Schools, workshops and small engineering offices keep asking us for a desktop 3D printer that builds plastic parts from filament. We run a hall of filament printers as a contract service, and now want a machine of our own to sell.

1. Largest part: at least 220 wide, 190 deep and 180 mm high.
2. Prints PLA, PETG and ABS from 1.75 mm filament: nozzle at 250 °C, print surface held at 100 °C in an open room at 20 °C.
3. Moves at up to 200 mm/s, with a finished part of 1 kg on the surface.
4. Carries its own spool: 1 kg of filament, 200 mm across, up to 70 wide, bore 50 to 55.
5. Works on a bench spot 520 wide and 700 mm deep, under a shelf 650 mm above the bench. This includes the spool, all moving parts and their leads.
6. One person carries it: at most 8 kg without filament.
7. Runs from 230 V through an ordinary IEC C13 lead, with a power supply of no more than 240 W. No mains part may be touched with a 12 mm test finger.
8. Prints from a memory card without a computer, or through a USB-B lead.
9. Finds the height of the print surface by itself before each print.
10. Built and repaired with hand tools; customers change worn parts themselves.
11. 30,000 a year. Parts, materials and labour together: 300 euros or less.
12. Tooling money for the first year is 20,000 euros in all. We expect to change details every month, and assembly is by hand.

# The design

**What has to move, and how hard**

Three loads matter: a 1 kg part on the surface, a full spool of about 13 N overhead, and the head's own weight. I plan on 5 m/s², which reaches 200 mm/s in 0.2² / (2 × 5) = 4 mm. Nothing cuts, so forces are small. Stiffness and heat decide more than strength.

**Bed forward and back, beam up and down**

A delta printer has no heavy bed to move. Its print circle must enclose 220 × 190, a diagonal of 291 mm, so its arms are about 290 long and stand nearly upright beside a tower. With 180 of print height and some 150 for hot end, carriages and base, it is about 620 tall. That leaves no room for a spool under the shelf.

A head that moves both ways over a sinking bed saves depth, but needs a stiff box and guides along both sides. The bench already gives 700 mm, and 300 euros doesn't pay for the box. So the bed slides along y, and the head slides along x on a beam that climbs two rods.

The spool goes on top. Beside the machine its 70 mm would take the width past 520.

**One plate keeps everything square**

The frame is a single aluminium plate, 370 × 370 × 6, with a 264 window through which the 254 bed passes. It weighs about 0.92 kg. Steel of the same thickness adds 1.8 kg and takes the printer from 6.4 to 8.2 kg. Steel of 3 mm has only 0.38 of the bending stiffness and still weighs more than the aluminium.

The base is two M10 and four M8 threaded rods in printed corner blocks. Nuts on both sides of the plate set it square by hand. This costs less than machined profiles, and no fixture is needed.

**Rods, and how far they sag**

All guides are 8 mm hardened rods with ball bushes. Bed and part weigh about 1.8 kg, so each Y rod takes 9 N in the middle of a 292 span: 9 × 292³ / (48 × 210,000 × 201) = 0.11 mm. A 6 mm rod would sag 0.35, more than a 0.2 layer.

The bed has two bushes on the left rod and one on the right. The X rods lie 15 behind the Z rods, which brings the head's weight closer to the Z guides.

**Force at each axis**

- **Bed and head:** a 0.4 N m stepper on a 16-tooth pulley gives 0.4 / 0.0051 = 78 N at standstill. I count on half, 39 N. The loaded bed needs 1.8 × 5 = 9 N plus friction; the head, about 0.6 kg, needs 3 N.
- **Beam:** two motors have the lead screw as their shaft, so there are no couplings. They share one driver at half current each. At 2 mm lead and half torque they lift about 2 × 0.1 / (0.0035 × 0.3) = 190 N together, against some 14 N of beam and head. The 0.3 is the thread's slope, 2 / (π × 7) = 0.09, plus about 0.2 of friction for acetal on steel. Friction is the larger, so the beam stays up when power is off. An 8 mm lead slopes 0.36 and would let it sink, hot nozzle first.
- **Filament:** at half torque, 0.2 / 0.0035 = 57 N at the toothed wheel. Two 15 N springs on a hinged door press the filament with 30 × 25.5 / 15.5 = 49 N.

The feed motor rides on the head. On the frame it would save 0.28 kg there, but it would push filament through a long tube, and the X motor has force to spare.

**Belts that stay tight**

Each belt is cut from open length. Its two ends lie in one slot with ribs between the teeth, so shape holds them. The front corner blocks' nuts tension the Y belt. The X motor swings about one screw, and a jack screw sets and holds it.

**Heat where it belongs**

The bed is a circuit board, 254 × 235 × 3.2, whose copper track is the heater: 12² / 0.9 = 160 W cold. An aluminium plate with a heater mat would be two parts and heavier. PEI film covers the board.

The nozzle has a 40 W cartridge in an aluminium block. A stainless heat break, thinned to 2.8 around a 2 mm bore, passes only about 5 W to the finned sink. The PTFE guide ends in the sink, 16.5 mm above the block. Printed pieces keep 4 mm from the block. How warm the ABS gets there has yet to be worked out.

Heaters draw 13.3 + 3.3 A; motors, fans and logic add about 2 A. With a cold bed that is 18.6 of the 12 V supply's 20 A, with a hot one about 15. The 2 A must still be measured.

**Print the brackets, mould one piece**

The printer has 31 printed pieces of 26 shapes. Twenty-six moulds are far beyond 20,000 euros, and monthly changes would scrap them. Our hall prints them instead, in ABS, because PLA softens beside a bed at 100 °C. Each piece has a flat face to print on, and its clips bend along the layers.

The tooling money goes to the spool arm. It is flat, needs no slides, and one shape serves both sides, 60,000 a year. It clips over the frame's top bar.

The frame and bed carriage are milled from 6 mm plate. Sink, heat break, nozzle and drive wheel are turned. The heater block is sawn from bar and drilled. Motors, bushes, belts, fans, probe, supply and display module are bought.

**Leads that follow the motion**

Head, beam and bed each have one spiral-wrapped bundle, tied at both ends, into a vented controller box behind the left upright. A nylon strand stiffens the head's bundle so that it arches clear. The supply stands behind the right upright. A printed cover at its foot closes off the mains wires and holds the switched, fused inlet.

**Order of assembly and repair**

Side rods come first, then the front and rear cross rods, then the bed with its belt. The frame plate is clamped to this base. Z brackets and motors follow, then the controller. The beam, built complete with its head, is wound on from above, and rods and top brackets close it. Display, supply and spool come last. Screws, nuts, ties, clips and light press fits hold nearly all of it together; the print film and the felt feet are stuck on, and the leads of the bed and the home switches are soldered beforehand.

**Check against the brief**

1. Part size: met. Travel over the film is about 251 × 216 × 200, against 220 × 190 × 180.
2. Nozzle 250 °C: to be tested; I estimate under 25 W of the 40. Bed 100 °C: to be tested. My estimate levels out near 106 °C, a thin margin that a draught can take. If it does, the bed's underside needs insulation.
3. 200 mm/s with 1 kg: met by calculation, 39 N against 9 plus friction. The motors run open loop, so a collision loses position.
4. Spool: met for size. The arms leave 109 between them, and a 200 spool clears the frame by 2.4. Not shown is how far the ABS arms creep under 13 N; that needs a sum before release.
5. Bench spot: met. Width is about 460 of 520 with the beam's lead, and height 560 of 650. Depth is 522 from display to the rear of the bed's travel, which leaves 178 for the bed's lead. About 260 of it hangs free, so it reaches at most (260 − 127) / 2 = 67 back.
6. Mass: met, 6.4 kg of 8.
7. Mains: met for supply rating and touch; the cover's largest opening is 7.8 × 4.2. Ordinary ABS burns on once lit, so the cover is printed in a flame-retardant grade, UL 94 V-0. That rating is for the grade's test bars; the fire behaviour of the printed cover round the inlet is to be tested.
8. Card and USB: not shown. Their openings are drawn, but neither socket is on its board yet; sockets and circuits must be laid out.
9. Finding the surface: to be tested. An inductive probe must sense thin copper targets at about 2 mm. The bed's model lacks these targets so far.
10. Hand tools: met, but a new bed or home switch needs a soldering iron, unless we sell these spares with leads attached, as we should.
11. Cost: not costed. Threaded rods, one plate, shared motors and home-made brackets serve it. The price is 930,000 prints a year. Their hours, our hall's capacity and quotes for bought parts are needed to settle this.
12. Tooling: not costed. There is one two-plate mould, to be quoted against the 20,000 euros.

A weak spot that can burn a hand, to be put right before release: the heater block is bare. It needs a guard that keeps fingers off and leaves only the nozzle's tip free. This need is missed, and the model has no guard yet. A 2 mm silicone sleeve isn't enough: I estimate that its outside would still reach about 210 °C in still air. A guard that stands off the block has only 5.5 mm between block and print, and must clear the leads, the duct's air and the probe's field. Its shape has to be worked out, and how hot it gets has to be tested.

Two weak spots stay open. There is no emergency stop beyond the reset button and mains switch; the buyer must be asked whether that will do. The bed carriage's underside runs only 0.6 higher than the display's top, and its left arm passes about 1.5 beside it; if the tolerances add up to more, the display's upper left corner must be cut back.

design.py (build123d, millimetres) builds the pieces and their assembly, and ends with product, the parts list, where each made piece names the folder of its shop programs. Its other words: bodies: what moves as one, the first standing still; joins: how the copies of a body hold; joints: a tree, each at 0 in the pose drawn; flexible: thin and springy; couples: gears, screws, belts and cables; followers: pushed along until they touch; springs: their two ends; cables: drawn only; order: each copy with the way it comes from, and how far; show: about six seconds of the product at work; comes_out: pulls right out; prop: only held or worked on; carries: the load of its use; yearly: how many are made in a year; spec: the ratings, loads, sizes and flows of such a product; drives: what moves each axis; tools: tool points with their payload. Part 1 of 4:

FILE: design.py
import math

from build123d import *


# ---------------------------------------------------------------- standard parts
M3, M3_CLEAR, M3_FORM, M3_SINK = 3, 3.4, 2.6, 6  # thread, clearance hole, pilot for a forming screw, room for a head
M3_AF, M3_NUT, M3_WASHER, TRAP_AF = 5.5, 2.4, 0.5, 5.7
M8, M8_CLEAR, M8_WASHER = 8, 8.6, 1.6
M10, M10_CLEAR, M10_WASHER, M10_NUT = 10, 10.6, 2, 8.4
CAP_HEADS = {2: (3.8, 2, 1.5), 2.5: (4.5, 2.5, 2), 3: (5.5, 3, 2.5), 4: (7, 4, 3)}  # ISO 4762: head, its height, key
NUTS = {2: (4, 1.6), 3: (M3_AF, M3_NUT), 8: (13, 6.8), 10: (16, M10_NUT)}  # ISO 4032: flats, height
WASHERS = {3: (3.2, 7, M3_WASHER), 8: (8.4, 16, M8_WASHER), 10: (10.5, 20, M10_WASHER)}  # ISO 7089
SINK_D = 6.72  # head of ISO 10642 M3
LEAD_IN, LAYER = 0.5, 0.2
ROD_D, ROD_SEAT, ROD_CHAMFER = 8, 7.95, 0.5  # hardened guide rods, and the reamed holes that they are pressed into
BUSH_D, BUSH_L, BUSH_SEAT, BUSH_LIP = 15, 24, 14.95, 1  # LM8UU
TIE_W, TIE_T, TIE_GRIP = 2.5, 1, 0.5  # a drawn tie squeezes a spiral wrap by so much
TAPE_W, TAPE_T = 12, 0.2
MOTOR_S, MOTOR_L, MOTOR_P, MOTOR_CAP, MOTOR_CORNER = 42.3, 38, 31, 8, 4.5  # NEMA 17
PILOT_D, PILOT_H, PILOT_CLEAR, MOTOR_THREAD = 22, 2, 22.4, 4.5
SHAFT_D, SHAFT_L, SHAFT_FLAT, ROTOR_D = 5, 20, 2, 22
MOTOR_HOLES = [(x * MOTOR_P / 2, y * MOTOR_P / 2) for x in (-1, 1) for y in (-1, 1)]
BELT_PITCH, BELT_W, BELT_BACK, BELT_LAND, BELT_TOOTH = 2, 6, 0.38, 0.26, 0.7  # GT2
PULLEY_TEETH, PULLEY_FLANGE, PULLEY_HUB, PULLEY_L, PULLEY_MID = 16, 13, 6, 15, 10.5
PULLEY_R = PULLEY_TEETH * BELT_PITCH / (2 * math.pi)
IDLER_D, IDLER_FLANGE, IDLER_W = 13, 17, 9
IDLER_R = IDLER_D / 2 + BELT_LAND + BELT_TOOTH
IDLER_DROP = IDLER_R - PULLEY_R  # keeps the driven run of each belt level
CHEEK_BOSS, FORK_PLAY = 0.4, 0.2  # a fork's two bosses leave this play round a bearing's inner ring
IDLER_GAP, IDLER_BOSS = IDLER_W + FORK_PLAY + 2 * CHEEK_BOSS, 5
SETTING = 2  # length of the slots in which the X motor and the home switches are set
SWITCH_PRESS, SWITCH_GRIP, PCB_T, PIN_PITCH = 0.9, 3.2, 1.6, 2.54
HEAD_WRAP_D, BEAM_WRAP_D, BED_WRAP_D = 8, 7, 6  # spiral wrap round the moving leads

# ---------------------------------------------------------------- home switches, as sold
SWITCH_L = 19.8  # case length
SWITCH_H = 10.2  # case height
SWITCH_T = 6.4  # case thickness
SWITCH_BELOW = 2.9  # mounting holes above the case's foot
SWITCH_PITCH = 9.5  # between the mounting holes
SWITCH_HOLE = 2.35  # mounting hole
SWITCH_PX = -2.5  # plunger from the middle, along x
SWITCH_PD = 2  # plunger diameter
SWITCH_TX = [-8, 0.8, 8]  # terminals along x
SWITCH_TERM_W = 3.2  # terminal width
SWITCH_TERM_L = 6.4  # terminal length
SWITCH_TERM_T = 0.5  # terminal thickness
SWITCH_EYE = 1.6  # hole in the terminal, 0 for none
SWITCH_FREE = 8.9  # actuator's top at rest, above the holes

# ---------------------------------------------------------------- character display, as sold
LCD_W = 98  # width of the board
LCD_H = 60  # height of the board
LCD_PCB = 1.6  # thickness of the board
LCD_HX = 93  # screw holes, apart along x
LCD_HY = 55  # screw holes, apart along y
LCD_HOLE = 3  # screw hole
LCD_BEZEL_W = 96.8  # metal frame, width
LCD_BEZEL_H = 39.5  # metal frame, height
LCD_FRONT = 7.6  # metal frame's face over the board
LCD_VIEW_W = 77  # viewing area, width
LCD_VIEW_H = 25.2  # viewing area, height
LCD_COLS = 20  # characters in a line (1: one field of dots)
LCD_LINES = 4  # lines (1: one field of dots)
LCD_CELL_W = 2.95  # width of a character, or of the field of dots
LCD_CELL_H = 4.75  # height of a character, or of the field of dots
LCD_STEP_X = 3.55  # character to character
LCD_STEP_Y = 5.35  # line to line
LCD_PINS = 16  # holes in the pin row, 2.54 apart
LCD_PIN_X = -39.0  # pin 1, from the middle
LCD_PIN_Y = 27.5  # pin row, from the middle
LCD_BACK = 3.6  # depth behind the board's front face

# ---------------------------------------------------------------- encoder, as sold
ENCODER_W = 12  # body width
ENCODER_DEEP = 13.2  # body length, across the rows of pins
ENCODER_H = 6.5  # from the board to the seat behind the panel
ENCODER_BUSH = 7  # bush's thread, 0.75 pitch
ENCODER_BUSH_L = 7  # bush's length
ENCODER_SHAFT = 6  # shaft's diameter
ENCODER_SHAFT_L = 20  # shaft's end above the seat
ENCODER_FLAT = 4.5  # shaft across its flat
ENCODER_FLAT_L = 10  # flat's length
ENCODER_PINS = [(-2.5, -7.5), (0, -7.5), (2.5, -7.5), (-2.5, 7), (2.5, 7)]  # pins' places: A, C, B, then the switch's two
ENCODER_LUG = 5.6  # holding lugs' distance from the axis, along x

# ---------------------------------------------------------------- reset switch, as sold
RESET_W = 6  # body, both ways
RESET_H = 15  # button's top over the board
RESET_BODY = 3.5  # body's height
RESET_BUTTON = 3.5  # button's diameter
RESET_STROKE = 0.25  # until it clicks
RESET_PINS = [(x * 3.25, y * 2.25) for x in (-1, 1) for y in (-1, 1)]

# ---------------------------------------------------------------- blower 5015, as sold (from the outer corner of its mouth)
BLOWER_W, BLOWER_H, BLOWER_T = 51.3, 51, 15
BLOWER_MOUTH = 20  # width of the mouth
BLOWER_AXIS = (27.3, 25.4)  # the rotor
BLOWER_EARS = [(4.3, 45.4), (47.3, 7.4)]  # screw holes, 43 by 38 apart
EAR_HOLE, EAR_D, EAR_T = 4.5, 7.4, 14

# ---------------------------------------------------------------- mains inlet, as sold
INLET_W = 31  # overall width
INLET_H = 51.5  # overall height
INLET_CORE = 31  # width of the flange without its screw lugs
INLET_T = 3  # flange thickness
INLET_CUT_W = 27.5  # cut-out width
INLET_CUT_H = 47.5  # cut-out height
INLET_CUT_R = 2  # largest corner radius of the cut-out
INLET_SCREWS = []  # screws from the middle, along x; none if it snaps in
INLET_SCREW = 3.4  # screw hole, countersunk for M3
INLET_CLIPS = [-1, 1]  # sides with a snap, -1 and 1; none if it is screwed
INLET_PANEL = 2  # panel thickness (snap-in: exact, screwed: the most)
INLET_INLET_Y = -13.5  # middle of the inlet from the middle of the cut-out
INLET_FUSE_Y = [0.3]  # middle of the fuse drawer; none without a fuse
INLET_SWITCH_Y = 14  # middle of the switch
INLET_TILT = 9  # the rocker's tilt to either side
INLET_BEHIND = 24  # depth of the body behind the panel's outside
INLET_TAB = 4.8  # tab width, 0.8 thick
INLET_TAB_L = 8  # tab length

# ---------------------------------------------------------------- pose
BED_Y, BEAM_Z, HEAD_X = -122, 99, -128  # middle of the bed, underside of the beam ends, nozzle

# ---------------------------------------------------------------- frame and base
FRAME_W, FRAME_H, FRAME_T = 370, 370, 6
WINDOW_W, TOP_BAR, LOW_BAR, WINDOW_R = 264, 40, 30, 5
BELT_NOTCH_W, BELT_NOTCH_Z = 24, 18
SIDE_X, SIDE_Z, SIDE_L = 85, 22, 360  # M10 rods
CROSS_Z, CROSS_L = (11, 33), 205  # M8 rods
FRONT_Y, REAR_Y = -198, 116  # middles of the corner blocks; the front pair's M10 nuts set the Y belt's tension
CORNER_W, CORNER_D, CORNER_H, FELT_T = 18, 22, 47, 2
Y_ROD_Z, Y_ROD_L = 47, 330
CORNER_TIE_IN, CORNER_TIE_Z = 7.5, 41  # the tie passes beside the M8 washers
Y_MID = (FRONT_Y + REAR_Y) / 2
Y_MOTOR = Vector(14, 86, 30)  # middle of the motor's face
Y_BRACKET_T, Y_SCREW_GRIP = 10, 6.4
Y_SPACER_X, Y_SPACER_T = 33, 8
Y_IDLER = Vector(0, -184, Y_MOTOR.Z - IDLER_DROP)
Y_IDLER_W = 18
FOOT_T, FOOT_SCREW_X, FOOT_EYE, FOOT_LUG_T, FOOT_GRIP = 8, 126.5, 5, 10, 4  # supply foot, and its lug outside the mains cover
FOOT_Y = REAR_Y - CORNER_D / 2 - FOOT_T

# ---------------------------------------------------------------- bed
BUSH_PAIR, CRADLE_W, U_BOLT_P, U_BOLT_L = 26, 9, BUSH_D + M3, 17
TABLE_Z, TABLE_T, TABLE_ARM = Y_ROD_Z + 6, 6, 9  # Y carriage
BED_BUSHES = [(-SIDE_X, -BUSH_PAIR), (-SIDE_X, BUSH_PAIR), (SIDE_X, 0)]
BED_W, BED_D, BED_T, BED_R, SHEET_T = 254, 235, 3.2, 4, 0.25
SPACER_H = 8  # keeps the heater's tracks 3 above the U-bolts
BED_Z = TABLE_Z + TABLE_T + SPACER_H
BED_POST_X, BED_POST_Y, BED_POST_MID = 105, 111, 20
BED_POSTS = [(0, -BED_POST_MID), (0, BED_POST_MID)] + [(x * BED_POST_X, y * BED_POST_Y) for x in (-1, 1) for y in (-1, 1)]
TAB_X, TAB_W, TAB_L, TAB_SCREW_P = -100, 36, 34, 26  # cable tab
TAB_SCREW_Y, TAB_COVER_L, TAB_COVER_H, TONGUE_W, TONGUE_L = BED_D / 2 + TAB_L - 10, 20, 8, 9, 9
BED_PADS = [(TAB_X + x, TAB_SCREW_Y - 4) for x in (-4.5, 4.5)]
TAB_NOTCH_W, TAB_NOTCH_L, TONGUE_LIPS = 3, 12, 4.5  # the thermistor's leads come up through the notch
BED_SENSOR, SENSOR_RUN, RUN_TAPE_L = Vector(-12, 0), (Vector(-24, 0), Vector(TAB_X, 126)), 125  # under the bed
HOLDER_Y, HOLDER_X, HOLDER_LOW, HOLDER_SCREWS = (-16, 8), (-10, 8), 32, [(2, -10), (2, 2)]  # belt holder
BED_FRONT = FRONT_Y + CORNER_D / 2 + BUSH_PAIR + BUSH_L / 2  # the bearings meet the corner blocks
BED_REAR = REAR_Y - CORNER_D / 2 - BUSH_PAIR - BUSH_L / 2
Y_SWITCH = Vector(-6.5, BED_REAR + HOLDER_Y[1] + SWITCH_FREE - SWITCH_PRESS, 44)

# ---------------------------------------------------------------- Z axis
Z_ROD_X, Z_ROD_Y, Z_ROD_L, SCREW_IN = 182, -29, 320, 17
Z_SCREW_X, Z_MOTOR_Z, Z_PLATE_T, Z_LEAD = Z_ROD_X - SCREW_IN, 48, 5, 2
Z_FOOT_SCREWS = [(-10, -7), (10, -7), (0, -27)]  # from the motor's face
Z_TOP_T, Z_TOP_H, Z_TOP_SCREWS, Z_GRIP = 6, 16, [(-10, -11), (10, -11)], 4
Z_ROD_SINK = Z_MOTOR_Z + Z_ROD_L - FRAME_H + Z_TOP_T
NUT_FLANGE, NUT_FLANGE_T, NUT_BARREL, NUT_CIRCLE = 24, 3.5, 12, 9
NUT_HOLES = [(k * NUT_CIRCLE * math.cos(math.pi / 4), -k * NUT_CIRCLE * math.sin(math.pi / 4)) for k in (1, -1)]
CAP_D, CAP_H = 19, 4

# ---------------------------------------------------------------- beam (from the Z rod, at the underside of an end)
END_H, END_T, END_IN, TUBE_R, TRAP_T = 58, 17, 28.5, 10.5, 8
X_ROD_BACK, X_ROD_LOW, X_ROD_GAP, X_ROD_L = 15, 7, 45, 370
X_MOTOR_OUT, X_MOTOR_UP, X_IDLER_IN, X_CHANNEL = 31, 28, 19, (16.5, 39)
X_MOTOR_HOLES = [(-X_MOTOR_OUT + x, X_MOTOR_UP + z) for x, z in MOTOR_HOLES[1:]]
X_PIVOT, X_LOW_HOLE, X_JACKED = X_MOTOR_HOLES
JACK_L, JACK_NUT_Z = 12, 53  # set screw that swings the X motor about its outer screw
X_ROD_SINK = END_IN - Z_ROD_X + X_ROD_L / 2
X_SCREW_GRIP, SWITCH_PAD, X_IDLER_SINK = 14, 4, 2
END_FRONT, END_BACK = X_ROD_BACK - END_T / 2, X_ROD_BACK + END_T / 2
X_SWITCH_IN = END_IN + SWITCH_PRESS - SWITCH_FREE

# ---------------------------------------------------------------- head (from the nozzle's tip)
NOZZLE_Y, NOZZLE_DROP = -41, 25
HEAD_ROD_Y = Z_ROD_Y + X_ROD_BACK - NOZZLE_Y
HEAD_ROD_Z = (NOZZLE_DROP + X_ROD_LOW, NOZZLE_DROP + X_ROD_LOW + X_ROD_GAP)
HEAD_BELT_Z = NOZZLE_DROP + X_MOTOR_UP + PULLEY_R
CARRIAGE_X, CARRIAGE_FACE, CARRIAGE_BACK = (-24, 28), 16, 31
CARRIAGE_MID = sum(CARRIAGE_X) / 2
POCKET_PLAY = 0.4  # end room of the bearings in the carriage's printed pockets
HEAD_BUSHES = [(CARRIAGE_MID - BUSH_L / 2, HEAD_ROD_Z[1]), (CARRIAGE_MID + BUSH_L / 2, HEAD_ROD_Z[1]), (CARRIAGE_MID, HEAD_ROD_Z[0])]
BODY_HALF, BODY_LOW, BODY_SPLIT, BODY_TOP, FEED_FACE = 15, 19, 58.5, 102, -12
FEED_X, FEED_Z, WHEEL_HUB, WHEEL_SPAN, WHEEL_SCREW_Y = 4.3, 80, 10, (-5, 9), 6.2
WHEEL_D, WHEEL_LAND, WHEEL_GROOVE_R = 7, 8, 1  # root and rim of the toothed groove, and its radius
FEED_HOLES = [(FEED_X + x, FEED_Z + z) for x, z in MOTOR_HOLES[:3]]  # the first is the door's hinge
FEED_SEAT, FILAMENT_D, FILAMENT_WAY, PTFE_D = 9.4, 1.75, 2.4, 4
PINCH_X, PINCH_D, PINCH_W, PIN_L, PIN_SEAT = -8.8, 16, 5, 12, 4.96  # 625 bearing in the door
DOOR_BACK, DOOR_HALF, DOOR_ROOM, SLEEVE_D, EYE_R, TENSION_Y, TENSION_Z = -22, 6.6, 7, 5, 4.1, 5.9, 90
DOOR_NUT_X = DOOR_BACK + 3.4  # the face that the tension nuts pull on
SPRING_X, SPRING_L, SPRING_FREE, SPRING_D, SPRING_WIRE = 10, 8, 11, 5, 0.7  # 15 N each, 50 N on the filament
COVER_SCREWS, COVER_SEAT, TRAP_Y = [(-11, 52.5), (11, 52.5)], -11.6, 19.6
TOP_SCREW_Z, TOP_SEAT, TOP_NUT_Y = 97, 24, 9.2
FLANGE_Z, FLANGE_T, FLANGE_GRIP, STEM_Z, STEM_W, STEM_H, STEM_L = 52, 5, 2.6, 44.5, 8, 7, 20  # cable holder
TAIL_T, TAIL_L, TAIL_TIES, STRAND_X, STRAND_HOLE, STRAND_SINK = 3, 54, (38, 49), 1.6, 2, 12  # its tail for the wrap, and its socket for the nylon strand
HEAD_WRAP_X = CARRIAGE_MID - STEM_W / 2 + TAIL_T + HEAD_WRAP_D / 2
HEAT_GAP, HEAT_SLOPE = 4, 0.8  # air between the heater block and any printed piece, and the rise of the relief's flanks
FAN_S, FAN_T, FAN_P, FAN_X, FAN_Z, AIR_D = 30, 10, 24, -17, 34, 25
MOUTH_MID, MOUTH_Z, DUCT_Z, DUCT_SCREW, COVER_FOOT_T = 1, 7, (2, 10), (20, 6), 6
MOUTH_X = (MOUTH_MID - BLOWER_MOUTH / 2, MOUTH_MID + BLOWER_MOUTH / 2)
BLOWER_X, BLOWER_Z = MOUTH_X[0] + BLOWER_AXIS[0], MOUTH_Z + BLOWER_AXIS[1]
PROBE_X, PROBE_Y, PROBE_D, PROBE_L, PROBE_UP, LUG_H, LUG_SCREW_Y, LUG_HALF = 23, 7, 8, 35, 1, 8, -2.5, 4
SINK_LOW, SINK_L, FIN_D, FIN_T, FIN_PITCH, FINS, CORE_D = 19, 42.7, 22.3, 1, 2.5, 11, 10
COLLAR_D, NECK_D, NECK_LOW, NECK_L, COLLAR_L = 16, 12, 33, 6, 3  # groove mount
BREAK_UP, BREAK_NECK, BREAK_DOWN, BREAK_WAIST, MELT_D, GUIDE_D, GUIDE_SINK = 15, 2, 5, 2.8, 2, 4.2, 4
SINK_TAP, SINK_SEAT, SPIGOT_D = BREAK_UP + 1.5, BREAK_UP + 3.5, 5.6  # the heat break's spigot is screwed home on the seat
BLOCK_Z, BLOCK_H, BLOCK_W, BLOCK_Y = 5.5, 11.5, 16, (-8, 15)
HEATER_Y, HEATER_Z, HEATER_D, HEATER_L, SLIT, CLAMP_Y = 7, 4, 6, 20, 1, 12.4
SENSOR_Y, SENSOR_Z, SENSOR_D, SENSOR_L, SENSOR_SCREW_X, SENSOR_TAP = -5.5, 5, 3, 15, 5, 6.2
NOZZLE_L, NOZZLE_CONE, NOZZLE_HEX, NOZZLE_AF, ORIFICE = 12, 2, 3, 7, 0.4
GUIDE_Z, GUIDE_MOUTH = (SINK_LOW + SINK_SEAT - GUIDE_SINK, FEED_Z - 6.5), 2.8

# ---------------------------------------------------------------- display pod (from the middle of its face's lower edge)
POD_AT, POD_TILT = Vector(-5, -296, 10), 45
POD_W, POD_H, POD_DEEP, POD_WALL, POD_CUT = 156, 60, 22, 2, 10
LCD_X, LCD_Y, LCD_Z, POD_WINDOW = -9, 33, -9, (80, 27)
HEADER_PINS = [(LCD_X + LCD_PIN_X + PIN_PITCH * k, LCD_Y + LCD_PIN_Y) for k in range(LCD_PINS)]
LCD_FIX, LCD_SCREW, LCD_FORM = (LCD_X + LCD_HX / 2, LCD_Y - LCD_HY / 2), 2.5, 2.1  # screw in the module's lower right hole, and its pilot
PANEL_W, PANEL_Y, PANEL_Z = 150, (8, 63), -14.8  # carrier board
PANEL_HOLES = [(x, y) for x in (-71, 71) for y in (PANEL_Y[0] + 5, PANEL_Y[1] - 5)]
KNOB_X, KNOB_Y, KNOB_D, KNOB_GAP, KNOB_H, RESET_Y, BUZZER_Y = 59, LCD_Y, 28, 1.5, 15, 14, 52
KNOB_BORE, KNOB_RIB, KNOB_BITE = 6.3, 1, 0.04
RIBBON_X, RIBBON_Y, RIBBON_PLUG = (-30, -6), 45, 17  # sockets on the board's back, and the height of a mated IDC plug with its strain relief
CARD_PEGS = [(-52, 23.5, 1.1), (-52, 44.5, 1.6)]  # the card socket's pegs
CARD_Y, SUPPORT_X, SUPPORT_T = (21, 49), (-57, 57), 10
HOOK_T, HOOK_BARBS, HOOK_PLAY, SADDLE_L = 2.4, (0.5, 0.3), 0.5, 10  # hooks on the upper and the lower rod

# ---------------------------------------------------------------- supply and controller
SUPPLY_AT, SUPPLY_T, SUPPLY_W, SUPPLY_H = Vector(136, FRAME_T, 48), 50, 100, 200
SUPPLY_SCREWS, SHROUD_SCREWS = [(11, 28), (11, 148)], [(25, 8), (75, 8)]  # M4: (x, z) in front, (y, z) at the side
SHROUD_WALL, SHROUD_LOW, SHROUD_HIGH, INLET_Z = 2.5, -44, 20, -22
OUTLET_Y, OUTLET_Z, ANCHOR_X, SUPPLY_WIRE = 7.4, -39.4, 7, 3.6  # the two 12 V wires of 2.5 mm2 are tied to the cover's floor, and leave here
TERMINALS = [(32, 20 + 9.5 * k, 9) for k in range(7)]  # V+, V+, V-, V-, earth, N, L
BOX_AT, BOX_T, BOX_D, BOX_H, BOX_WALL, BOX_CORNER = Vector(-144, FRAME_T, 49), 36, 94, 120, 2, 6
BOX_SCREWS, BOX_FRONT = [(-28, 16), (-28, 100)], 4  # (x, z)
BOX_POSTS = [(y, z) for y in (6, BOX_D - 6) for z in (6, BOX_H - 6)]
MAIN_W, MAIN_H, MAIN_MID, MAIN_LIFT = 71, 105, (BOX_D / 2, BOX_H / 2), 6  # controller board
HEAD_ENTRY, BED_ENTRY, BEAM_ENTRY = Vector(-24, 58, BOX_H), Vector(-16, BOX_D, 37), Vector(-BOX_T, 36, 43)  # where the wraps pass the walls
BOX_LOW_WAYS, BOX_USB_Y = [(12, 43), (53, 74)], 36
SOCKETS = {  # on the controller board
    "supply": (-13, -46), "bed": (-29, -23), "heater": (-29, -8), "bed sensor": (-31, 2), "nozzle sensor": (-31, 10), "probe": (-31, 19.5), "fan": (-31, 29), "blower": (-31, 37),
    "y motor": (31, -36), "left z motor": (31, -22.5), "right z motor": (31, -10), "x motor": (31, 4), "feed motor": (31, 24), "x switch": (9, -48), "y switch": (18, -48),
    "screen ribbon": (-4, -11), "card ribbon": (-4, 0)}
CABLE_BEND, PLUG_HIGH = 3.3, 22  # bend radius in diameters; the leads run so high over the board
MAIN_HOLES = [(x * (MAIN_W / 2 - 4), y * (MAIN_H / 2 - 4)) for x in (-1, 1) for y in (-1, 1)]

# ---------------------------------------------------------------- spool
SPOOL_X, SPOOL_D, SPOOL_W, SPOOL_BORE, SPOOL_CORE, SPOOL_WALL, COIL_D = -38, 195, 66, 54, 90, 3, 158
AXLE_Y, AXLE_Z, AXLE_D, AXLE_X, AXLE_HOOK, AXLE_BEND = 60, 482, 5, (-152, 120), 20, 7.5
SPOOL_Z = AXLE_Z + AXLE_D / 2 - SPOOL_BORE / 2
ARM_X, ARM_W, ARM_WEB, ARM_RIM, ARM_RIB, ARM_DRAFT = (-78, 41), 10, 2.4, 2.4, 1.4, 1
LIP_ROOT, LIP_TIP, LIP_L = 6, 4, 9  # in front of the bar: its thickness at both ends, and the length that bears
SPINE_T, SPINE_ROOT, SPINE_TIP, ARM_CATCH = 3, 18, 7, 2  # behind the bar; it springs from so far below the top
ARM_PLAY = 0.4  # room for the bar's powder coat, across the slot and over the catch

X, Y, Z = Vector(1, 0, 0), Vector(0, 1, 0), Vector(0, 0, 1)
CUT = Mode.SUBTRACT
STANDING = (Align.CENTER, Align.CENTER, Align.MIN)


# ================================================================ features
def on(point, way, x=None):
    """A place at point, with its z along way."""
    return Plane(point, x_dir=x or (Y if abs(Vector(way).X) > 0.9 else X), z_dir=way).location


def front(y):
    """A sketch plane with x to the right and z up, which extrudes toward the front."""
    return Plane.XZ.offset(-y)


def side(x):
    """A sketch plane with y to the right and z up, which extrudes toward +x."""
    return Plane.YZ.offset(x)


def block(xs, ys, zs, mode=Mode.ADD):
    with Locations((min(xs), min(ys), min(zs))):
        Box(*(abs(b - a) for a, b in (xs, ys, zs)), align=Align.MIN, mode=mode)


def boss(point, way, d, length, mode=Mode.ADD):
    with Locations(on(point, way)):
        Cylinder(d / 2, length, align=STANDING, mode=mode)


def bore(point, way, d, depth, lead=0):
    """A hole from its mouth along way, with a lead-in chamfer if one is given."""
    boss(point, way, d, depth, CUT)
    if lead:
        with Locations(on(point, way)):
            Cone(d / 2 + lead, d / 2, lead, align=STANDING, mode=CUT)


def screw_hole(point, way, sink, depth):
    """An M3 clearance hole whose head lies sink deep."""
    bore(point, way, M3_CLEAR, depth)
    bore(point, way, M3_SINK, sink)


def nut_trap(point, way, depth, x=None):
    """A hexagon pocket for an M3 nut, its corners along x."""
    with BuildSketch(Plane(on(point, way, x))) as trap:
        RegularPolygon(TRAP_AF / 2, 6, major_radius=False)
    extrude(trap.sketch, amount=depth, dir=way, mode=CUT)


def bridge_steps(point, way, x=None):
    """Lets the roof of a pocket that opens toward the print bed close round an M3 hole: a slot for one layer, then a square."""
    with Locations(on(point, way, x)):
        Box(M3_SINK, M3_CLEAR, LAYER, align=STANDING, mode=CUT)
        Box(M3_CLEAR, M3_CLEAR, 2 * LAYER, align=STANDING, mode=CUT)


def nut_slot(point, way, toward, length):
    """A slot through which an M3 nut slides to its place from the side."""
    nut_trap(point, way, M3_NUT + 0.2, toward)
    with Locations(on(point, way, toward)):
        Box(length, TRAP_AF, M3_NUT + 0.2, align=(Align.MIN, Align.CENTER, Align.MIN), mode=CUT)


def slot(point, way, along, d, depth, length=SETTING):
    """A hole from its mouth along way, drawn out to a slot for setting."""
    with BuildSketch(Plane(on(point, way, along))) as hole:
        SlotCenterToCenter(length, d)
    extrude(hole.sketch, amount=depth, dir=way, mode=CUT)


def cheek_bosses(middle, way, width, d):
    """A cone on each cheek of a fork leads a bearing of this width in, and bears on its inner ring only."""
    for k in (-1, 1):
        with Locations(on(Vector(middle) + way * (k * (width + FORK_PLAY) / 2), way * k)):
            Cone(d / 2, d / 2 + 2 * CHEEK_BOSS, CHEEK_BOSS, align=STANDING)


def switch_seat(middle, way, along):
    """Two slots for a home switch's screws, each over a channel in which its M2 nut slides."""
    af, high = NUTS[2]
    for k in (-1, 1):
        mouth = middle + way.cross(along) * (k * SWITCH_PITCH / 2)
        slot(mouth, way, along, 2.3, 6.4)
        with Locations(on(mouth + way * (SWITCH_GRIP + high + 2 * LAYER), -way, along)):  # the channel's roof closes in three steps, a layer each
            Box(12, af + 0.1, high + LAYER, align=(Align.MIN, Align.CENTER, Align.MIN), mode=CUT)
            Box(SETTING + 4.8, af + 0.1, high + 2 * LAYER, align=STANDING, mode=CUT)
            Box(SETTING + 4.8, 2.3, high + 3 * LAYER, align=STANDING, mode=CUT)


def belt_grip(plane, ends, z, depth):
    """A slot for a belt whose pitch line lies at z. Its floor has ribs between the belt's teeth (GT2), so each end is locked by its shape."""
    floor = z - BELT_LAND - BELT_TOOTH - 0.02
    with BuildSketch(plane) as grip:
        with Locations((ends[0], floor)):
            Rectangle(ends[1] - ends[0], z + BELT_BACK + 0.02 - floor, align=Align.MIN)
        with Locations(*[(at, floor) for at in range(ends[0] + 1, ends[1], BELT_PITCH)]):
            Polygon((-0.6, 0), (0.6, 0), (0.35, 0.6), (-0.35, 0.6), align=None, mode=CUT)
    extrude(grip.sketch, amount=depth, dir=plane.z_dir, mode=CUT)


def corners(sketch, *points):
    """The sketch's vertices at these points."""
    return [sketch.vertices().sort_by_distance((*p, 0))[0] for p in points]


def on_pod(up, deep):
    """y and z of a point that lies so far up the pod's face and so deep behind it."""
    c, s = math.cos(math.radians(POD_TILT)), math.sin(math.radians(POD_TILT))
    return POD_AT.Y + up * c + deep * s, POD_AT.Z + up * s - deep * c


# ================================================================ frame and base
FRAME_TAPS = [(s * Z_SCREW_X + x, z0 + z) for s in (-1, 1) for z0, holes in ((Z_MOTOR_Z, Z_FOOT_SCREWS), (FRAME_H, Z_TOP_SCREWS)) for x, z in holes]
FRAME_BOX_HOLES = [(BOX_AT.X + x, BOX_AT.Z + z) for x, z in BOX_SCREWS]
FRAME_SUPPLY_HOLES = [(SUPPLY_AT.X + x, SUPPLY_AT.Z + z) for x, z in SUPPLY_SCREWS]


def frame_outline():
    with BuildSketch() as plate:
        with Locations((0, FRAME_H / 2)):
            RectangleRounded(FRAME_W, FRAME_H, 2)
        with Locations((0, (LOW_BAR + FRAME_H - TOP_BAR) / 2)):
            RectangleRounded(WINDOW_W, FRAME_H - TOP_BAR - LOW_BAR, WINDOW_R, mode=CUT)
        with Locations((-SIDE_X, SIDE_Z + 10), (SIDE_X, SIDE_Z + 10)):  # open slots for the M10 rods
            SlotCenterToCenter(20, M10 + 0.4, rotation=90, mode=CUT)
        with Locations((0, LOW_BAR)):  # the belt's return run passes here
            RectangleRounded(BELT_NOTCH_W, 2 * (LOW_BAR - BELT_NOTCH_Z), WINDOW_R, mode=CUT)
    return plate.sketch


def make_frame():
    outline = frame_outline()
    with BuildPart() as frame:
        with BuildSketch(front(FRAME_T)):
            add(outline)
            for holes, d in ((FRAME_TAPS, M3), (FRAME_BOX_HOLES, M3_CLEAR), (FRAME_SUPPLY_HOLES, 4.5)):
                with Locations(*holes):
                    Circle(d / 2, mode=CUT)
        extrude(amount=FRAME_T)
    return frame.part


def make_guide_rod(length):
    with BuildPart() as rod:
        Cylinder(ROD_D / 2, length, align=STANDING)
        chamfer(rod.edges().filter_by(GeomType.CIRCLE), ROD_CHAMFER)
    return rod.part


def make_x_rod():
    return make_guide_rod(X_ROD_L)


def make_y_rod():
    return make_guide_rod(Y_ROD_L)


def make_z_rod():
    return make_guide_rod(Z_ROD_L)


def make_corner():
    """Stands on its felt; the guide rod's slot opens toward +y."""
    rod_z, rod_end = Y_ROD_Z - FELT_T, (REAR_Y - FRONT_Y - Y_ROD_L) / 2
    with BuildPart() as corner:
        Box(CORNER_W, CORNER_D, CORNER_H, align=STANDING)
        chamfer(corner.edges().filter_by(Axis.Z), 1)
        chamfer(corner.edges().group_by(Axis.Z)[-1].filter_by(Axis.Y), 0.6)
        bore((0, -CORNER_D / 2, SIDE_Z - FELT_T), Y, M10_CLEAR, CORNER_D)
        for z in CROSS_Z:
            bore((-CORNER_W / 2, 0, z - FELT_T), X, M8_CLEAR, CORNER_W)
        with BuildSketch(front(CORNER_D / 2)):
            with Locations((0, rod_z + 5)):
                SlotCenterToCenter(10, ROD_D + 0.04, rotation=90)
        extrude(amount=CORNER_D / 2 - rod_end + 0.1, mode=CUT)
        with Locations((0, CORNER_TIE_IN, CORNER_TIE_Z - FELT_T)):  # tunnel for the tie
            Box(CORNER_W, TIE_W + 0.9, TIE_T + 0.8, align=(Align.CENTER, Align.CENTER, Align.MAX), mode=CUT)
    return corner.part


def make_y_motor_bracket():
    """From the middle of the motor's face."""
    rod_y, (low, high), screw = REAR_Y - Y_MOTOR.Y, [z - Y_MOTOR.Z for z in CROSS_Z], MOTOR_P / 2
    shelf = Y_SWITCH - Y_MOTOR
    with BuildPart() as bracket:
        with BuildSketch(side(-Y_BRACKET_T)):
            with Locations((rod_y, (low + high) / 2)):
                SlotCenterToCenter(high - low, 16, rotation=90)
            Polygon((10, -21), (rod_y, low - 8), (rod_y, high + 8), (20, 21), (-8, 21), (-8, 8), (10, 8), align=None)
            Circle(PILOT_CLEAR / 2, mode=CUT)  # NEMA 17 pilot
            with Locations((rod_y, low), (rod_y, high)):
                Circle(M8_CLEAR / 2, mode=CUT)
        extrude(amount=Y_BRACKET_T)
        block((shelf.X - 10, -Y_BRACKET_T), (-8, shelf.Y + 4), (shelf.Z - 6, shelf.Z))  # shelf for the home switch
        switch_seat(shelf, -Z, Y)
        for z in (-screw, screw):
            screw_hole((-Y_BRACKET_T, screw, z), X, Y_BRACKET_T - Y_SCREW_GRIP, Y_BRACKET_T)
    return bracket.part


def make_y_motor_spacer():
    """Clips on both rear rods and backs up the motor's far end."""
    gap, reach = CROSS_Z[1] - CROSS_Z[0], REAR_Y - Y_MOTOR.Y - MOTOR_S / 2
    with BuildPart() as spacer:
        with BuildSketch(side(0)):
            block_h = gap + 12
            with Locations((-reach + 2.5, gap / 2)):
                RectangleRounded(5, block_h, 1.5)
            with Locations((0, 0), (0, gap)):
                Circle(6)
                Circle(M8 / 2 + 0.02, mode=CUT)
                Polygon((0, -3.65), (2.5, -3.65), (7, -5.5), (7, 5.5), (2.5, 3.65), (0, 3.65), align=None, mode=CUT)
        extrude(amount=Y_SPACER_T)
    return spacer.part


def make_y_idler_bracket():
    """From the upper front rod."""
    y, z = Y_IDLER.Y - FRONT_Y, Y_IDLER.Z - CROSS_Z[1]
    with BuildPart() as bracket:
        with BuildSketch(side(-Y_IDLER_W / 2)) as profile:
            Polygon((-9, z - 6), (y + 6, z - 6), (y + 6, z + 6), (8, 9), (-9, 9), align=None)
            chamfer(corners(profile, (-9, z - 6), (y + 6, z - 6), (-9, 9)), 3)
            Circle(M8_CLEAR / 2, mode=CUT)
        extrude(amount=Y_IDLER_W)
        with BuildSketch(side(-IDLER_GAP / 2)):
            with Locations((y, z)):
                Circle(IDLER_FLANGE / 2 + 0.8)
                Rectangle(20, 40, align=(Align.MIN, Align.CENTER))
        extrude(amount=IDLER_GAP, mode=CUT)
        cheek_bosses((0, y, z), X, IDLER_W, IDLER_BOSS)
        bore((-Y_IDLER_W / 2, y, z), X, M3_CLEAR, Y_IDLER_W)
    return bracket.part


def make_supply_foot():
    """A link from the right M10 rod, at the rear corner's inner face, to the lug of the supply's cover."""
    reach = FOOT_SCREW_X - SIDE_X
    with BuildPart() as foot:
        with BuildSketch(front(0)):
            Circle(10)
            Polygon((0, -10), (reach, -FOOT_EYE), (reach, FOOT_EYE), (0, 10), align=None)
            Circle(M10_CLEAR / 2, mode=CUT)
            with Locations((reach, 0)):
                Circle(FOOT_EYE)
                Circle(M3_CLEAR / 2, mode=CUT)
        extrude(amount=FOOT_T)
    return foot.part


# ================================================================ bed
def table_outline():
    """An H with its four arms out to the bed's corners."""
    outer, inner, tip = SIDE_X + 17, SIDE_X - 17, BED_POST_Y + 6
    quarter = [(outer, 50), (BED_POST_X + TABLE_ARM, BED_POST_Y - 14), (BED_POST_X + TABLE_ARM, tip), (BED_POST_X - TABLE_ARM, tip), (inner, 52), (inner - 22, 30)]
    half = [(x, -y) for x, y in reversed(quarter)] + quarter
    with BuildSketch() as plate:
        Polygon(*half, *[(-x, -y) for x, y in half], align=None)
        fillet(plate.vertices(), 6)
        with Locations((-40, 0), (40, 0)):
            RectangleRounded(44, 36, 8, mode=CUT)
        with Locations(*BED_BUSHES):  # cradles for the bearings
            Rectangle(CRADLE_W, BUSH_L + 0.2, mode=CUT)
            with Locations((0, -BUSH_L / 2 + 1.4), (0, BUSH_L / 2 - 1.4)):  # relief for the cutter
                SlotCenterToCenter(CRADLE_W, 3, mode=CUT)
    return plate.sketch


U_BOLT_HOLES = [(x + k * U_BOLT_P / 2, y) for x, y in BED_BUSHES for k in (-1, 1)]


def make_y_carriage():
    outline = table_outline()
    with BuildPart() as carriage:
        with BuildSketch():
            add(outline)
            with Locations(*U_BOLT_HOLES, *HOLDER_SCREWS):
                Circle(M3_CLEAR / 2, mode=CUT)
        extrude(amount=TABLE_T)
        with Locations(*[on((x, y, 0), -Z) for x, y in BED_POSTS]):  # the bed is screwed on from below
            CounterSinkHole(M3_CLEAR / 2, SINK_D / 2, counter_sink_angle=90)
    return carriage.part


def make_y_belt_holder():
    """From the middle of the carriage's underside."""
    with BuildPart() as holder:
        block(HOLDER_X, HOLDER_Y, (HOLDER_LOW - TABLE_Z, 0))
        chamfer(holder.edges().filter_by(Axis.X).group_by(Axis.Z)[0], 1)
        belt_grip(side(-BELT_W / 2 - 0.3), HOLDER_Y, Y_MOTOR.Z + PULLEY_R - TABLE_Z, HOLDER_X[1] + BELT_W)
        for x, y in HOLDER_SCREWS:
            bore((x, y, 0), -Z, M3_CLEAR, 8)
            nut_slot((x, y, -3), -Z, X, 10)
    return holder.part


TAB_SCREWS = [(TAB_X + k * TAB_SCREW_P / 2, TAB_SCREW_Y) for k in (-1, 1)]


def bed_outline():
    with BuildSketch() as plate:
        RectangleRounded(BED_W, BED_D, BED_R)
        with Locations((TAB_X, BED_D / 2)):
            RectangleRounded(TAB_W, 2 * TAB_L, BED_R)
        fillet(corners(plate, *[(TAB_X + k * TAB_W / 2, BED_D / 2) for k in (-1, 1)]), 2)
        with Locations((TAB_X, BED_D / 2 + TAB_L)):
            SlotOverall(2 * TAB_NOTCH_L, TAB_NOTCH_W, rotation=90, mode=CUT)
    return plate.sketch


def make_heated_bed():
    outline = bed_outline()
    with BuildPart() as bed:
        extrude(outline, amount=BED_T)
        with Locations(*[(x, y, BED_T) for x, y in BED_POSTS]):
            CounterSinkHole(M3_CLEAR / 2, SINK_D / 2, counter_sink_angle=90)
        with Locations(*TAB_SCREWS):
            Hole(M3_CLEAR / 2)
        with Locations(*BED_PADS):
            Hole(1)
    return bed.part


def make_print_sheet():
    """Runs unbroken over the flush screw heads, which show through it."""
    with BuildPart() as sheet:
        with BuildSketch():
            RectangleRounded(BED_W - 2, BED_D - 2, BED_R - 1)
        extrude(amount=SHEET_T)
    return sheet.part


def make_bed_cable_cover():
    """Covers the soldered leads; a tie draws their wrap into the shallow saddle under its tongue."""
    way = BED_WRAP_D + 0.4
    with BuildPart() as cover:
        Box(TAB_W, TAB_COVER_L, TAB_COVER_H, align=STANDING)
        chamfer(cover.edges().filter_by(Axis.Z), 3)
        block((-9, 9), (-TAB_COVER_L / 2 + 2, TAB_COVER_L / 2 - 4), (0, TAB_COVER_H - 2), CUT)
        block((-TONGUE_W / 2, TONGUE_W / 2), (TAB_COVER_L / 2, TAB_COVER_L / 2 + TONGUE_L), (TONGUE_LIPS, TAB_COVER_H))
        block((-way / 2, way / 2), (0, TAB_COVER_L), (0, BED_WRAP_D - way / 2), CUT)
        bore((0, 0, BED_WRAP_D - way / 2), Y, way, TAB_COVER_L)
        for k in (-1, 1):
            bore((k * TAB_SCREW_P / 2, 0, 0), Z, M3_FORM, TAB_COVER_H)
    return cover.part


# ================================================================ Z axis
def make_z_foot_left():
    """From the middle of the motor's face."""
    back, outer, inner, room = -Z_ROD_Y, -25, 27.5, MOTOR_S / 2 + 0.35
    with BuildPart() as foot:
        with BuildSketch() as top:
            Polygon((outer, -21), (inner, -21), (inner, back), (outer, back), align=None)
            chamfer(corners(top, (outer, -21), (inner, -21)), 4)
            Circle(PILOT_CLEAR / 2, mode=CUT)  # NEMA 17 pilot
            with Locations(*MOTOR_HOLES):
                Circle(M3_CLEAR / 2, mode=CUT)
        extrude(amount=Z_PLATE_T)
        with BuildSketch(front(back)):
            Polygon((outer, 0), (outer, -15), (-7, -33), (7, -33), (inner, -15), (inner, 0), align=None)
        extrude(amount=back - room)
        with BuildSketch(side(outer), side(inner - 3.5)):  # gussets
            Polygon((room, 0), (room - 18, 0), (room, -15), align=None)
        extrude(amount=3.5)
        for x, z in Z_FOOT_SCREWS:
            screw_hole((x, room, z), Y, back - room - Z_GRIP, back - room)
        bore((-SCREW_IN, 0, Z_PLATE_T), -Z, ROD_SEAT, Z_PLATE_T, LEAD_IN)
    return foot.part


def other_hand(part):
    with BuildPart() as hand:
        add(part)
        mirror(about=Plane.YZ, mode=Mode.REPLACE)
    return hand.part


def make_z_foot_right():
    return other_hand(make_z_foot_left())


def make_z_top_left():
    """From the lead screw's axis, level with the top of the frame."""
    back, outer, inner = -Z_ROD_Y, -25, 21
    with BuildPart() as top:
        with BuildSketch() as plan:
            Polygon((outer, -9), (7, -9), (11, back - 8), (inner, back - 8), (inner, back), (outer, back), align=None)
            chamfer(corners(plan, (outer, -9), (7, -9)), 3)
            Circle(ROD_D / 2 + 1, mode=CUT)  # the screw's tip runs free
            with Locations((-SCREW_IN, 0)):  # to push the rod out
                Circle(2.5, mode=CUT)
        extrude(amount=-Z_TOP_T)
        with BuildSketch(front(back)) as flange:
            Polygon((outer, 0), (outer, -Z_TOP_H), (inner, -Z_TOP_H), (inner, 0), align=None)
            chamfer(corners(flange, (outer, -Z_TOP_H), (inner, -Z_TOP_H)), 2)
        extrude(amount=8)
        for x, z in Z_TOP_SCREWS:
            screw_hole((x, back - 8, z), Y, 8 - Z_GRIP, 8)
        bore((-SCREW_IN, 0, -Z_TOP_T), Z, ROD_SEAT, Z_ROD_SINK, LEAD_IN)
    return top.part


def make_z_top_right():
    return other_hand(make_z_top_left())


def make_screw_cap():
    """Keeps dust out of a Z motor's bearing. It is wound down the screw, whose thread bites into its bore."""
    with BuildPart() as cap:
        Cylinder(CAP_D / 2, CAP_H, align=STANDING)
        chamfer(cap.edges().group_by(Axis.Z)[-1], 2)
        bore((0, 0, 0), Z, ROD_SEAT, CAP_H, LEAD_IN)
    return cap.part


# ================================================================ beam
def beam_end(motor_plate):
    """What both ends share, built as the left one from the Z rod's axis."""
    with BuildPart() as end:
        block((-TUBE_R, END_IN), (END_FRONT, END_BACK), (0, END_H))
        Cylinder(TUBE_R, END_H, align=STANDING)
        boss((SCREW_IN, 0, END_H), -Z, NUT_FLANGE, TRAP_T)
        if motor_plate:
            out, up = -X_MOTOR_OUT, X_MOTOR_UP
            with BuildSketch(front(END_BACK)):
                Polygon((-TUBE_R, END_H), (out - 15, END_H), (out - 23, END_H - 8), (out - 23, up + 10), (out - 10, up + 10), (out - 8, up + 12), (out + 8, up + 12),
                        (out + 13, up + 3), (out + 13, up - 3), (out + 8, up - 11), (out + 8, up - 18), (out + 13, up - 23), (-TUBE_R, up - 23), align=None)
            extrude(amount=END_T)
        block((-2 * END_H, END_IN), (X_ROD_BACK - IDLER_GAP / 2, X_ROD_BACK + IDLER_GAP / 2), X_CHANNEL, CUT)  # belt
        bore((0, 0, BUSH_LIP), Z, BUSH_SEAT, BUSH_L)
        bore((0, 0, 0), Z, BUSH_D - 0.7, BUSH_LIP, LEAD_IN)  # the lower bearing snaps in behind this lip
        bore((0, 0, END_H), -Z, BUSH_SEAT, BUSH_L, LEAD_IN)
        bore((0, 0, 0), Z, BUSH_D - 0.7, END_H)  # the bearings stop on this shoulder
        with Locations(Location((0, 0, 0), (0, 0, -45))):  # the slit lets the tube spring
            Box(TUBE_R + 1, 1, END_H - TRAP_T - 4, align=(Align.MIN, Align.CENTER, Align.MIN), mode=CUT)
        for z in (X_ROD_LOW, X_ROD_LOW + X_ROD_GAP):
            bore((END_IN, X_ROD_BACK, z), -X, ROD_SEAT, X_ROD_SINK, LEAD_IN)
        bore((SCREW_IN, 0, END_H), -Z, NUT_BARREL + 0.3, TRAP_T, 0.3)
        for x, y in NUT_HOLES:
            bore((SCREW_IN + x, y, END_H), -Z, M3_CLEAR - 0.2, 14)
        x, y = NUT_HOLES[1]
        nut_slot((SCREW_IN + x, y, END_H - TRAP_T), -Z, Vector(-x, -y, 0), 10)
    return end.part


def make_x_motor_end():
    shared = beam_end(True)
    with BuildPart() as end:
        add(shared)
        screw_hole((X_PIVOT[0], END_FRONT, X_PIVOT[1]), Y, END_T - X_SCREW_GRIP, END_T)
        for x, z in (X_LOW_HOLE, X_JACKED):  # the motor swings about its outer screw to set the belt's tension
            swing = Y.cross(Vector(x - X_PIVOT[0], 0, z - X_PIVOT[1])) / MOTOR_P
            for d, depth in ((M3_CLEAR, END_T), (M3_SINK, END_T - X_SCREW_GRIP)):
                slot((x, END_FRONT, z), Y, swing, d, depth, SETTING * swing.length)
        x, z = X_JACKED  # the jack bears on this screw's shank, so no friction holds the tension
        bore((x, X_ROD_BACK, END_H), -Z, M3_CLEAR, END_H - z)
        nut_slot((x, X_ROD_BACK, JACK_NUT_Z), -Z, Y, END_T)
        bridge_steps((x, X_ROD_BACK, JACK_NUT_Z - M3_NUT - 0.2), -Z)
        block((X_SWITCH_IN - 6, END_IN), (END_FRONT, END_BACK), (-SWITCH_PAD, 0))  # pad for the home switch
        switch_seat(Vector(X_SWITCH_IN, X_ROD_BACK, -SWITCH_PAD), Z, X)
    return end.part


def make_x_idler_end():
    shared = other_hand(beam_end(False))
    with BuildPart() as end:
        add(shared)
        axle = Vector(-X_IDLER_IN, END_FRONT, X_MOTOR_UP - IDLER_DROP)
        apex = (IDLER_FLANGE / 2 + 0.3) * math.sqrt(2)
        down, up = (z - axle.Z for z in X_CHANNEL)
        rib = (IDLER_GAP - BELT_W - 0.8) / 2
        with BuildSketch(front(X_ROD_BACK + IDLER_GAP / 2), front(X_ROD_BACK - IDLER_GAP / 2 + rib)):  # two vees stop the idler's flanges when it is pushed in
            with Locations((axle.X, axle.Z)):
                Polygon((apex, 0), (apex + down, down), (apex + 2, down), (apex + 2, up), (apex - up, up), align=None)
        extrude(amount=rib)
        cheek_bosses(axle + Y * (END_T / 2), Y, IDLER_W, IDLER_BOSS)
        screw_hole(axle, Y, X_IDLER_SINK, END_T)
        nut_trap(axle + Y * END_T, -Y, X_IDLER_SINK)
    return end.part


# ================================================================ head
def heat_relief(high):
    """Keeps a printed piece's underside away from the heater block."""
    half = BLOCK_W / 2 + HEAT_GAP
    with BuildSketch(front(CARRIAGE_BACK)) as relief:
        Polygon((-half, BODY_LOW), (half, BODY_LOW), (half - high / HEAT_SLOPE, BODY_LOW + high), (high / HEAT_SLOPE - half, BODY_LOW + high), align=None)
    extrude(relief.sketch, amount=CARRIAGE_BACK - BLOCK_Y[0] + HEAT_GAP, dir=-Y, mode=CUT)

def make_x_carriage():
    left, right = CARRIAGE_X
    face, rod_y, (low, high), r = CARRIAGE_FACE, HEAD_ROD_Y, HEAD_ROD_Z, BUSH_D / 2
    with BuildPart() as carriage:
        with BuildSketch(front(rod_y)) as plate:  # the lower tab works the home switch; the notch on top takes the motor's lead
            Polygon((left, 15), (left + 8, 15), (left + 12, BODY_LOW), (right, BODY_LOW), (right, 108), (right - 3, 111), (right - 7, 111), (17, 104), (17, 92), (7, 92),
                    (7, 104), (-19, 104), (-19, 93), (left, 88), align=None)
            fillet(corners(plate, (7, 104), (-19, 104), (right, BODY_LOW)), 4)
        extrude(amount=rod_y - face)
        block(CARRIAGE_X, (rod_y, CARRIAGE_BACK), (low + 11, high - 11))  # belt anchor
        block((left, left + 8), (rod_y, CARRIAGE_BACK), (15, 21))
        belt_y = (rod_y - BELT_W / 2 - 0.3, CARRIAGE_BACK)
        belt_grip(front(CARRIAGE_BACK), (left - 1, right + 1), HEAD_BELT_Z, belt_y[1] - belt_y[0])
        heat_relief(3)
        block(CARRIAGE_X, belt_y, (low + 10, HEAD_BELT_Z - 9.5), CUT)  # the return run passes freely
        for z, count in ((low, 1), (high, 2)):
            bore((left, rod_y, z), X, ROD_D + 2, right - left)
            bore((CARRIAGE_MID - (count * BUSH_L + POCKET_PLAY) / 2, rod_y, z), X, BUSH_D + 0.04, count * BUSH_L + POCKET_PLAY)
        for x, z in HEAD_BUSHES:  # each tie passes through the plate and lies in a groove of its face
            xs = (x - TIE_W / 2 - 0.4, x + TIE_W / 2 + 0.4)
            block(xs, (face, face + 1.4), (z - r, z + r), CUT)
            block(xs, (rod_y - 4, rod_y), (z - r, z + r), CUT)
            for k in (-1, 1):
                block(xs, (face, rod_y), (z + k * r, z + k * (r + 1.4)), CUT)
        for x, z in COVER_SCREWS:
            bore((x, face, z), Y, M3_CLEAR, 5)
            nut_trap((x, CARRIAGE_BACK, z), -Y, CARRIAGE_BACK - TRAP_Y)
        screw_hole((0, rod_y, TOP_SCREW_Z), -Y, rod_y - TOP_SEAT, rod_y - face)
        bore((CARRIAGE_MID, face, FLANGE_Z), Y, M3_CLEAR, CARRIAGE_BACK - face)
        nut_trap((CARRIAGE_MID, face, FLANGE_Z), Y, 3)
        bridge_steps((CARRIAGE_MID, face + 3, FLANGE_Z), Y, Z)
    return carriage.part


def hot_end_room():
    """The seat of the groove mount, the air passage across the fins and the relief over the heater block, shared by body and cover."""
    neck = SINK_LOW + NECK_LOW
    bore((0, 0, 0), Z, FIN_D + 1, SINK_LOW + FINS * FIN_PITCH - 0.5)
    bore((0, 0, 0), Z, COLLAR_D + 0.3, neck + 0.05)
    bore((0, 0, 0), Z, NECK_D - 0.04, neck + NECK_L)  # the cover's screws squeeze the neck
    bore((0, 0, neck + NECK_L - 0.05), Z, COLLAR_D + 0.3, 4)
    bore((FAN_X, 0, FAN_Z), X, AIR_D, BODY_HALF - FAN_X)
    heat_relief(4.5)
    for y in (-FAN_P / 2, FAN_P / 2):
        for z in (-FAN_P / 2, FAN_P / 2):
            bore((FAN_X, y, FAN_Z + z), X, M3_FORM, 6.5)


def make_extruder_body():
    back, shelf, top_collar = CARRIAGE_FACE, TENSION_Z - 4, SINK_LOW + NECK_LOW + NECK_L + 3.95
    with BuildPart() as body:
        block((-BODY_HALF, BODY_HALF), (0, back), (BODY_LOW, BODY_SPLIT))
        block((FAN_X, -BODY_HALF), (0, back), (BODY_LOW, FAN_Z + FAN_S / 2))  # pad for the fan
        with BuildSketch(front(back)) as upper:
            Polygon((-16, BODY_SPLIT), (25, BODY_SPLIT), (25, shelf), (SPRING_X, shelf), (SPRING_X, BODY_TOP), (-19, BODY_TOP), (-19, 96), (-16, 96), align=None)
            chamfer(corners(upper, (25, BODY_SPLIT), (25, shelf)), 3)
            fillet(corners(upper, (SPRING_X, BODY_TOP), (-19, BODY_TOP)), 4)
        extrude(amount=back - FEED_FACE)
        with BuildSketch(Plane.XY.offset(BODY_LOW)):  # slit clamp for the probe
            with Locations((PROBE_X, PROBE_Y)):
                Circle(7)
            Polygon((BODY_HALF, PROBE_Y), (PROBE_X + 7, PROBE_Y), (PROBE_X + 7, back), (BODY_HALF, back), align=None)
            with Locations((PROBE_X, LUG_SCREW_Y + 1)):
                Rectangle(2 * LUG_HALF, 10)
            with Locations((PROBE_X, PROBE_Y)):
                Circle(PROBE_D / 2, mode=CUT)
                Rectangle(1.2, 20, align=(Align.CENTER, Align.MAX), mode=CUT)
        extrude(amount=LUG_H)
        bore((PROBE_X - LUG_HALF, LUG_SCREW_Y, BODY_LOW + LUG_H / 2), X, M3_CLEAR, 2 * LUG_HALF)
        hot_end_room()
        block((-COLLAR_D / 2 - 0.15, COLLAR_D / 2 + 0.15), (FEED_FACE, 0), (BODY_SPLIT, top_collar), CUT)
        bore((0, 0, BODY_TOP), -Z, FILAMENT_WAY, BODY_TOP - BODY_SPLIT, 1)
        bore((0, 0, FEED_Z - 5), -Z, FILAMENT_WAY, 1, 0.4)  # catches the filament's tip under the wheel
        bore((0, 0, GUIDE_Z[1]), -Z, PTFE_D + 0.1, GUIDE_Z[1] - BODY_SPLIT)  # the guide tube comes in from the front, under a shoulder
        block((-PTFE_D / 2 - 0.05, PTFE_D / 2 + 0.05), (FEED_FACE, 0), (BODY_SPLIT, GUIDE_Z[1]), CUT)
        with BuildSketch(front(DOOR_ROOM)):  # room for the door and its bearing
            Polygon((-16, BODY_SPLIT), (-8, BODY_SPLIT), (-8, 60), (-3.2, 66), (-3.2, 84), (-8, shelf + 1), (-16, shelf + 1), align=None)
            with Locations((PINCH_X, FEED_Z)):
                Circle(PINCH_D / 2 + 0.5)
                Rectangle(12, 10, align=(Align.MIN, Align.CENTER))
        extrude(amount=DOOR_ROOM - FEED_FACE, mode=CUT)
        block((-16, PINCH_X + 4), (FEED_FACE, TENSION_Y + 2.1), (FEED_Z, TENSION_Z + 2), CUT)
        bore((FEED_X, FEED_FACE, FEED_Z), Y, WHEEL_HUB + 2, WHEEL_SPAN[1] + 3 - FEED_FACE)
        bore((FEED_X, FEED_FACE, FEED_Z), Y, PILOT_CLEAR, PILOT_H + 0.2)  # NEMA 17 pilot
        for x, z in FEED_HOLES:
            screw_hole((x, back, z), -Y, back - FEED_SEAT, back - FEED_FACE)
            bridge_steps((x, FEED_SEAT, z), -Y, Z)
        for y in (-TENSION_Y, TENSION_Y):
            bore((SPRING_X, y, TENSION_Z), -X, M3_CLEAR, 30)
        for x, z in COVER_SCREWS:
            bore((x, 0, z), Y, M3_CLEAR, back)
        bore((CARRIAGE_MID, back, FLANGE_Z), -Y, 4, 2.4)  # room for the tip of the cable holder's screw
        bore((0, back, TOP_SCREW_Z), -Y, M3_CLEAR, 9.5)
        nut_slot((0, TOP_NUT_Y + M3_NUT, TOP_SCREW_Z), -Y, Z, 10)
        bridge_steps((0, TOP_NUT_Y - 0.2, TOP_SCREW_Z), -Y)
    return body.part


BLOWER_SCREWS = [(MOUTH_X[0] + x, MOUTH_Z + z) for x, z in BLOWER_EARS]


def make_extruder_cover():
    (ear_x, ear_z), (duct_x, duct_z) = BLOWER_SCREWS[1], DUCT_SCREW
    with BuildPart() as cover:
        block((-BODY_HALF, BODY_HALF), (-BODY_HALF, 0), (BODY_LOW, BODY_SPLIT - 0.3))
        block((FAN_X, -BODY_HALF), (-BODY_HALF, 0), (BODY_LOW, FAN_Z + FAN_S / 2))  # pad for the fan
        with BuildSketch(front(COVER_FOOT_T - BODY_HALF)):  # foot for the blower and the duct
            Polygon((duct_x - 4.5, duct_z - 3.5), (duct_x + 5, duct_z - 3.5), (ear_x + 4, ear_z - 3), (ear_x + 4, ear_z + 4), (BODY_HALF, BODY_LOW + 8),
                    (BODY_HALF - 2.5, BODY_LOW), (duct_x - 4.5, BODY_LOW - 3), align=None)
        extrude(amount=COVER_FOOT_T)
        hot_end_room()
        for x, z in COVER_SCREWS:
            screw_hole((x, -BODY_HALF, z), Y, BODY_HALF + COVER_SEAT, BODY_HALF)
            bridge_steps((x, COVER_SEAT, z), Y, Z)
        for x, z in (*BLOWER_SCREWS, DUCT_SCREW):
            bore((x, -BODY_HALF, z), Y, M3_FORM, 7)
    return cover.part
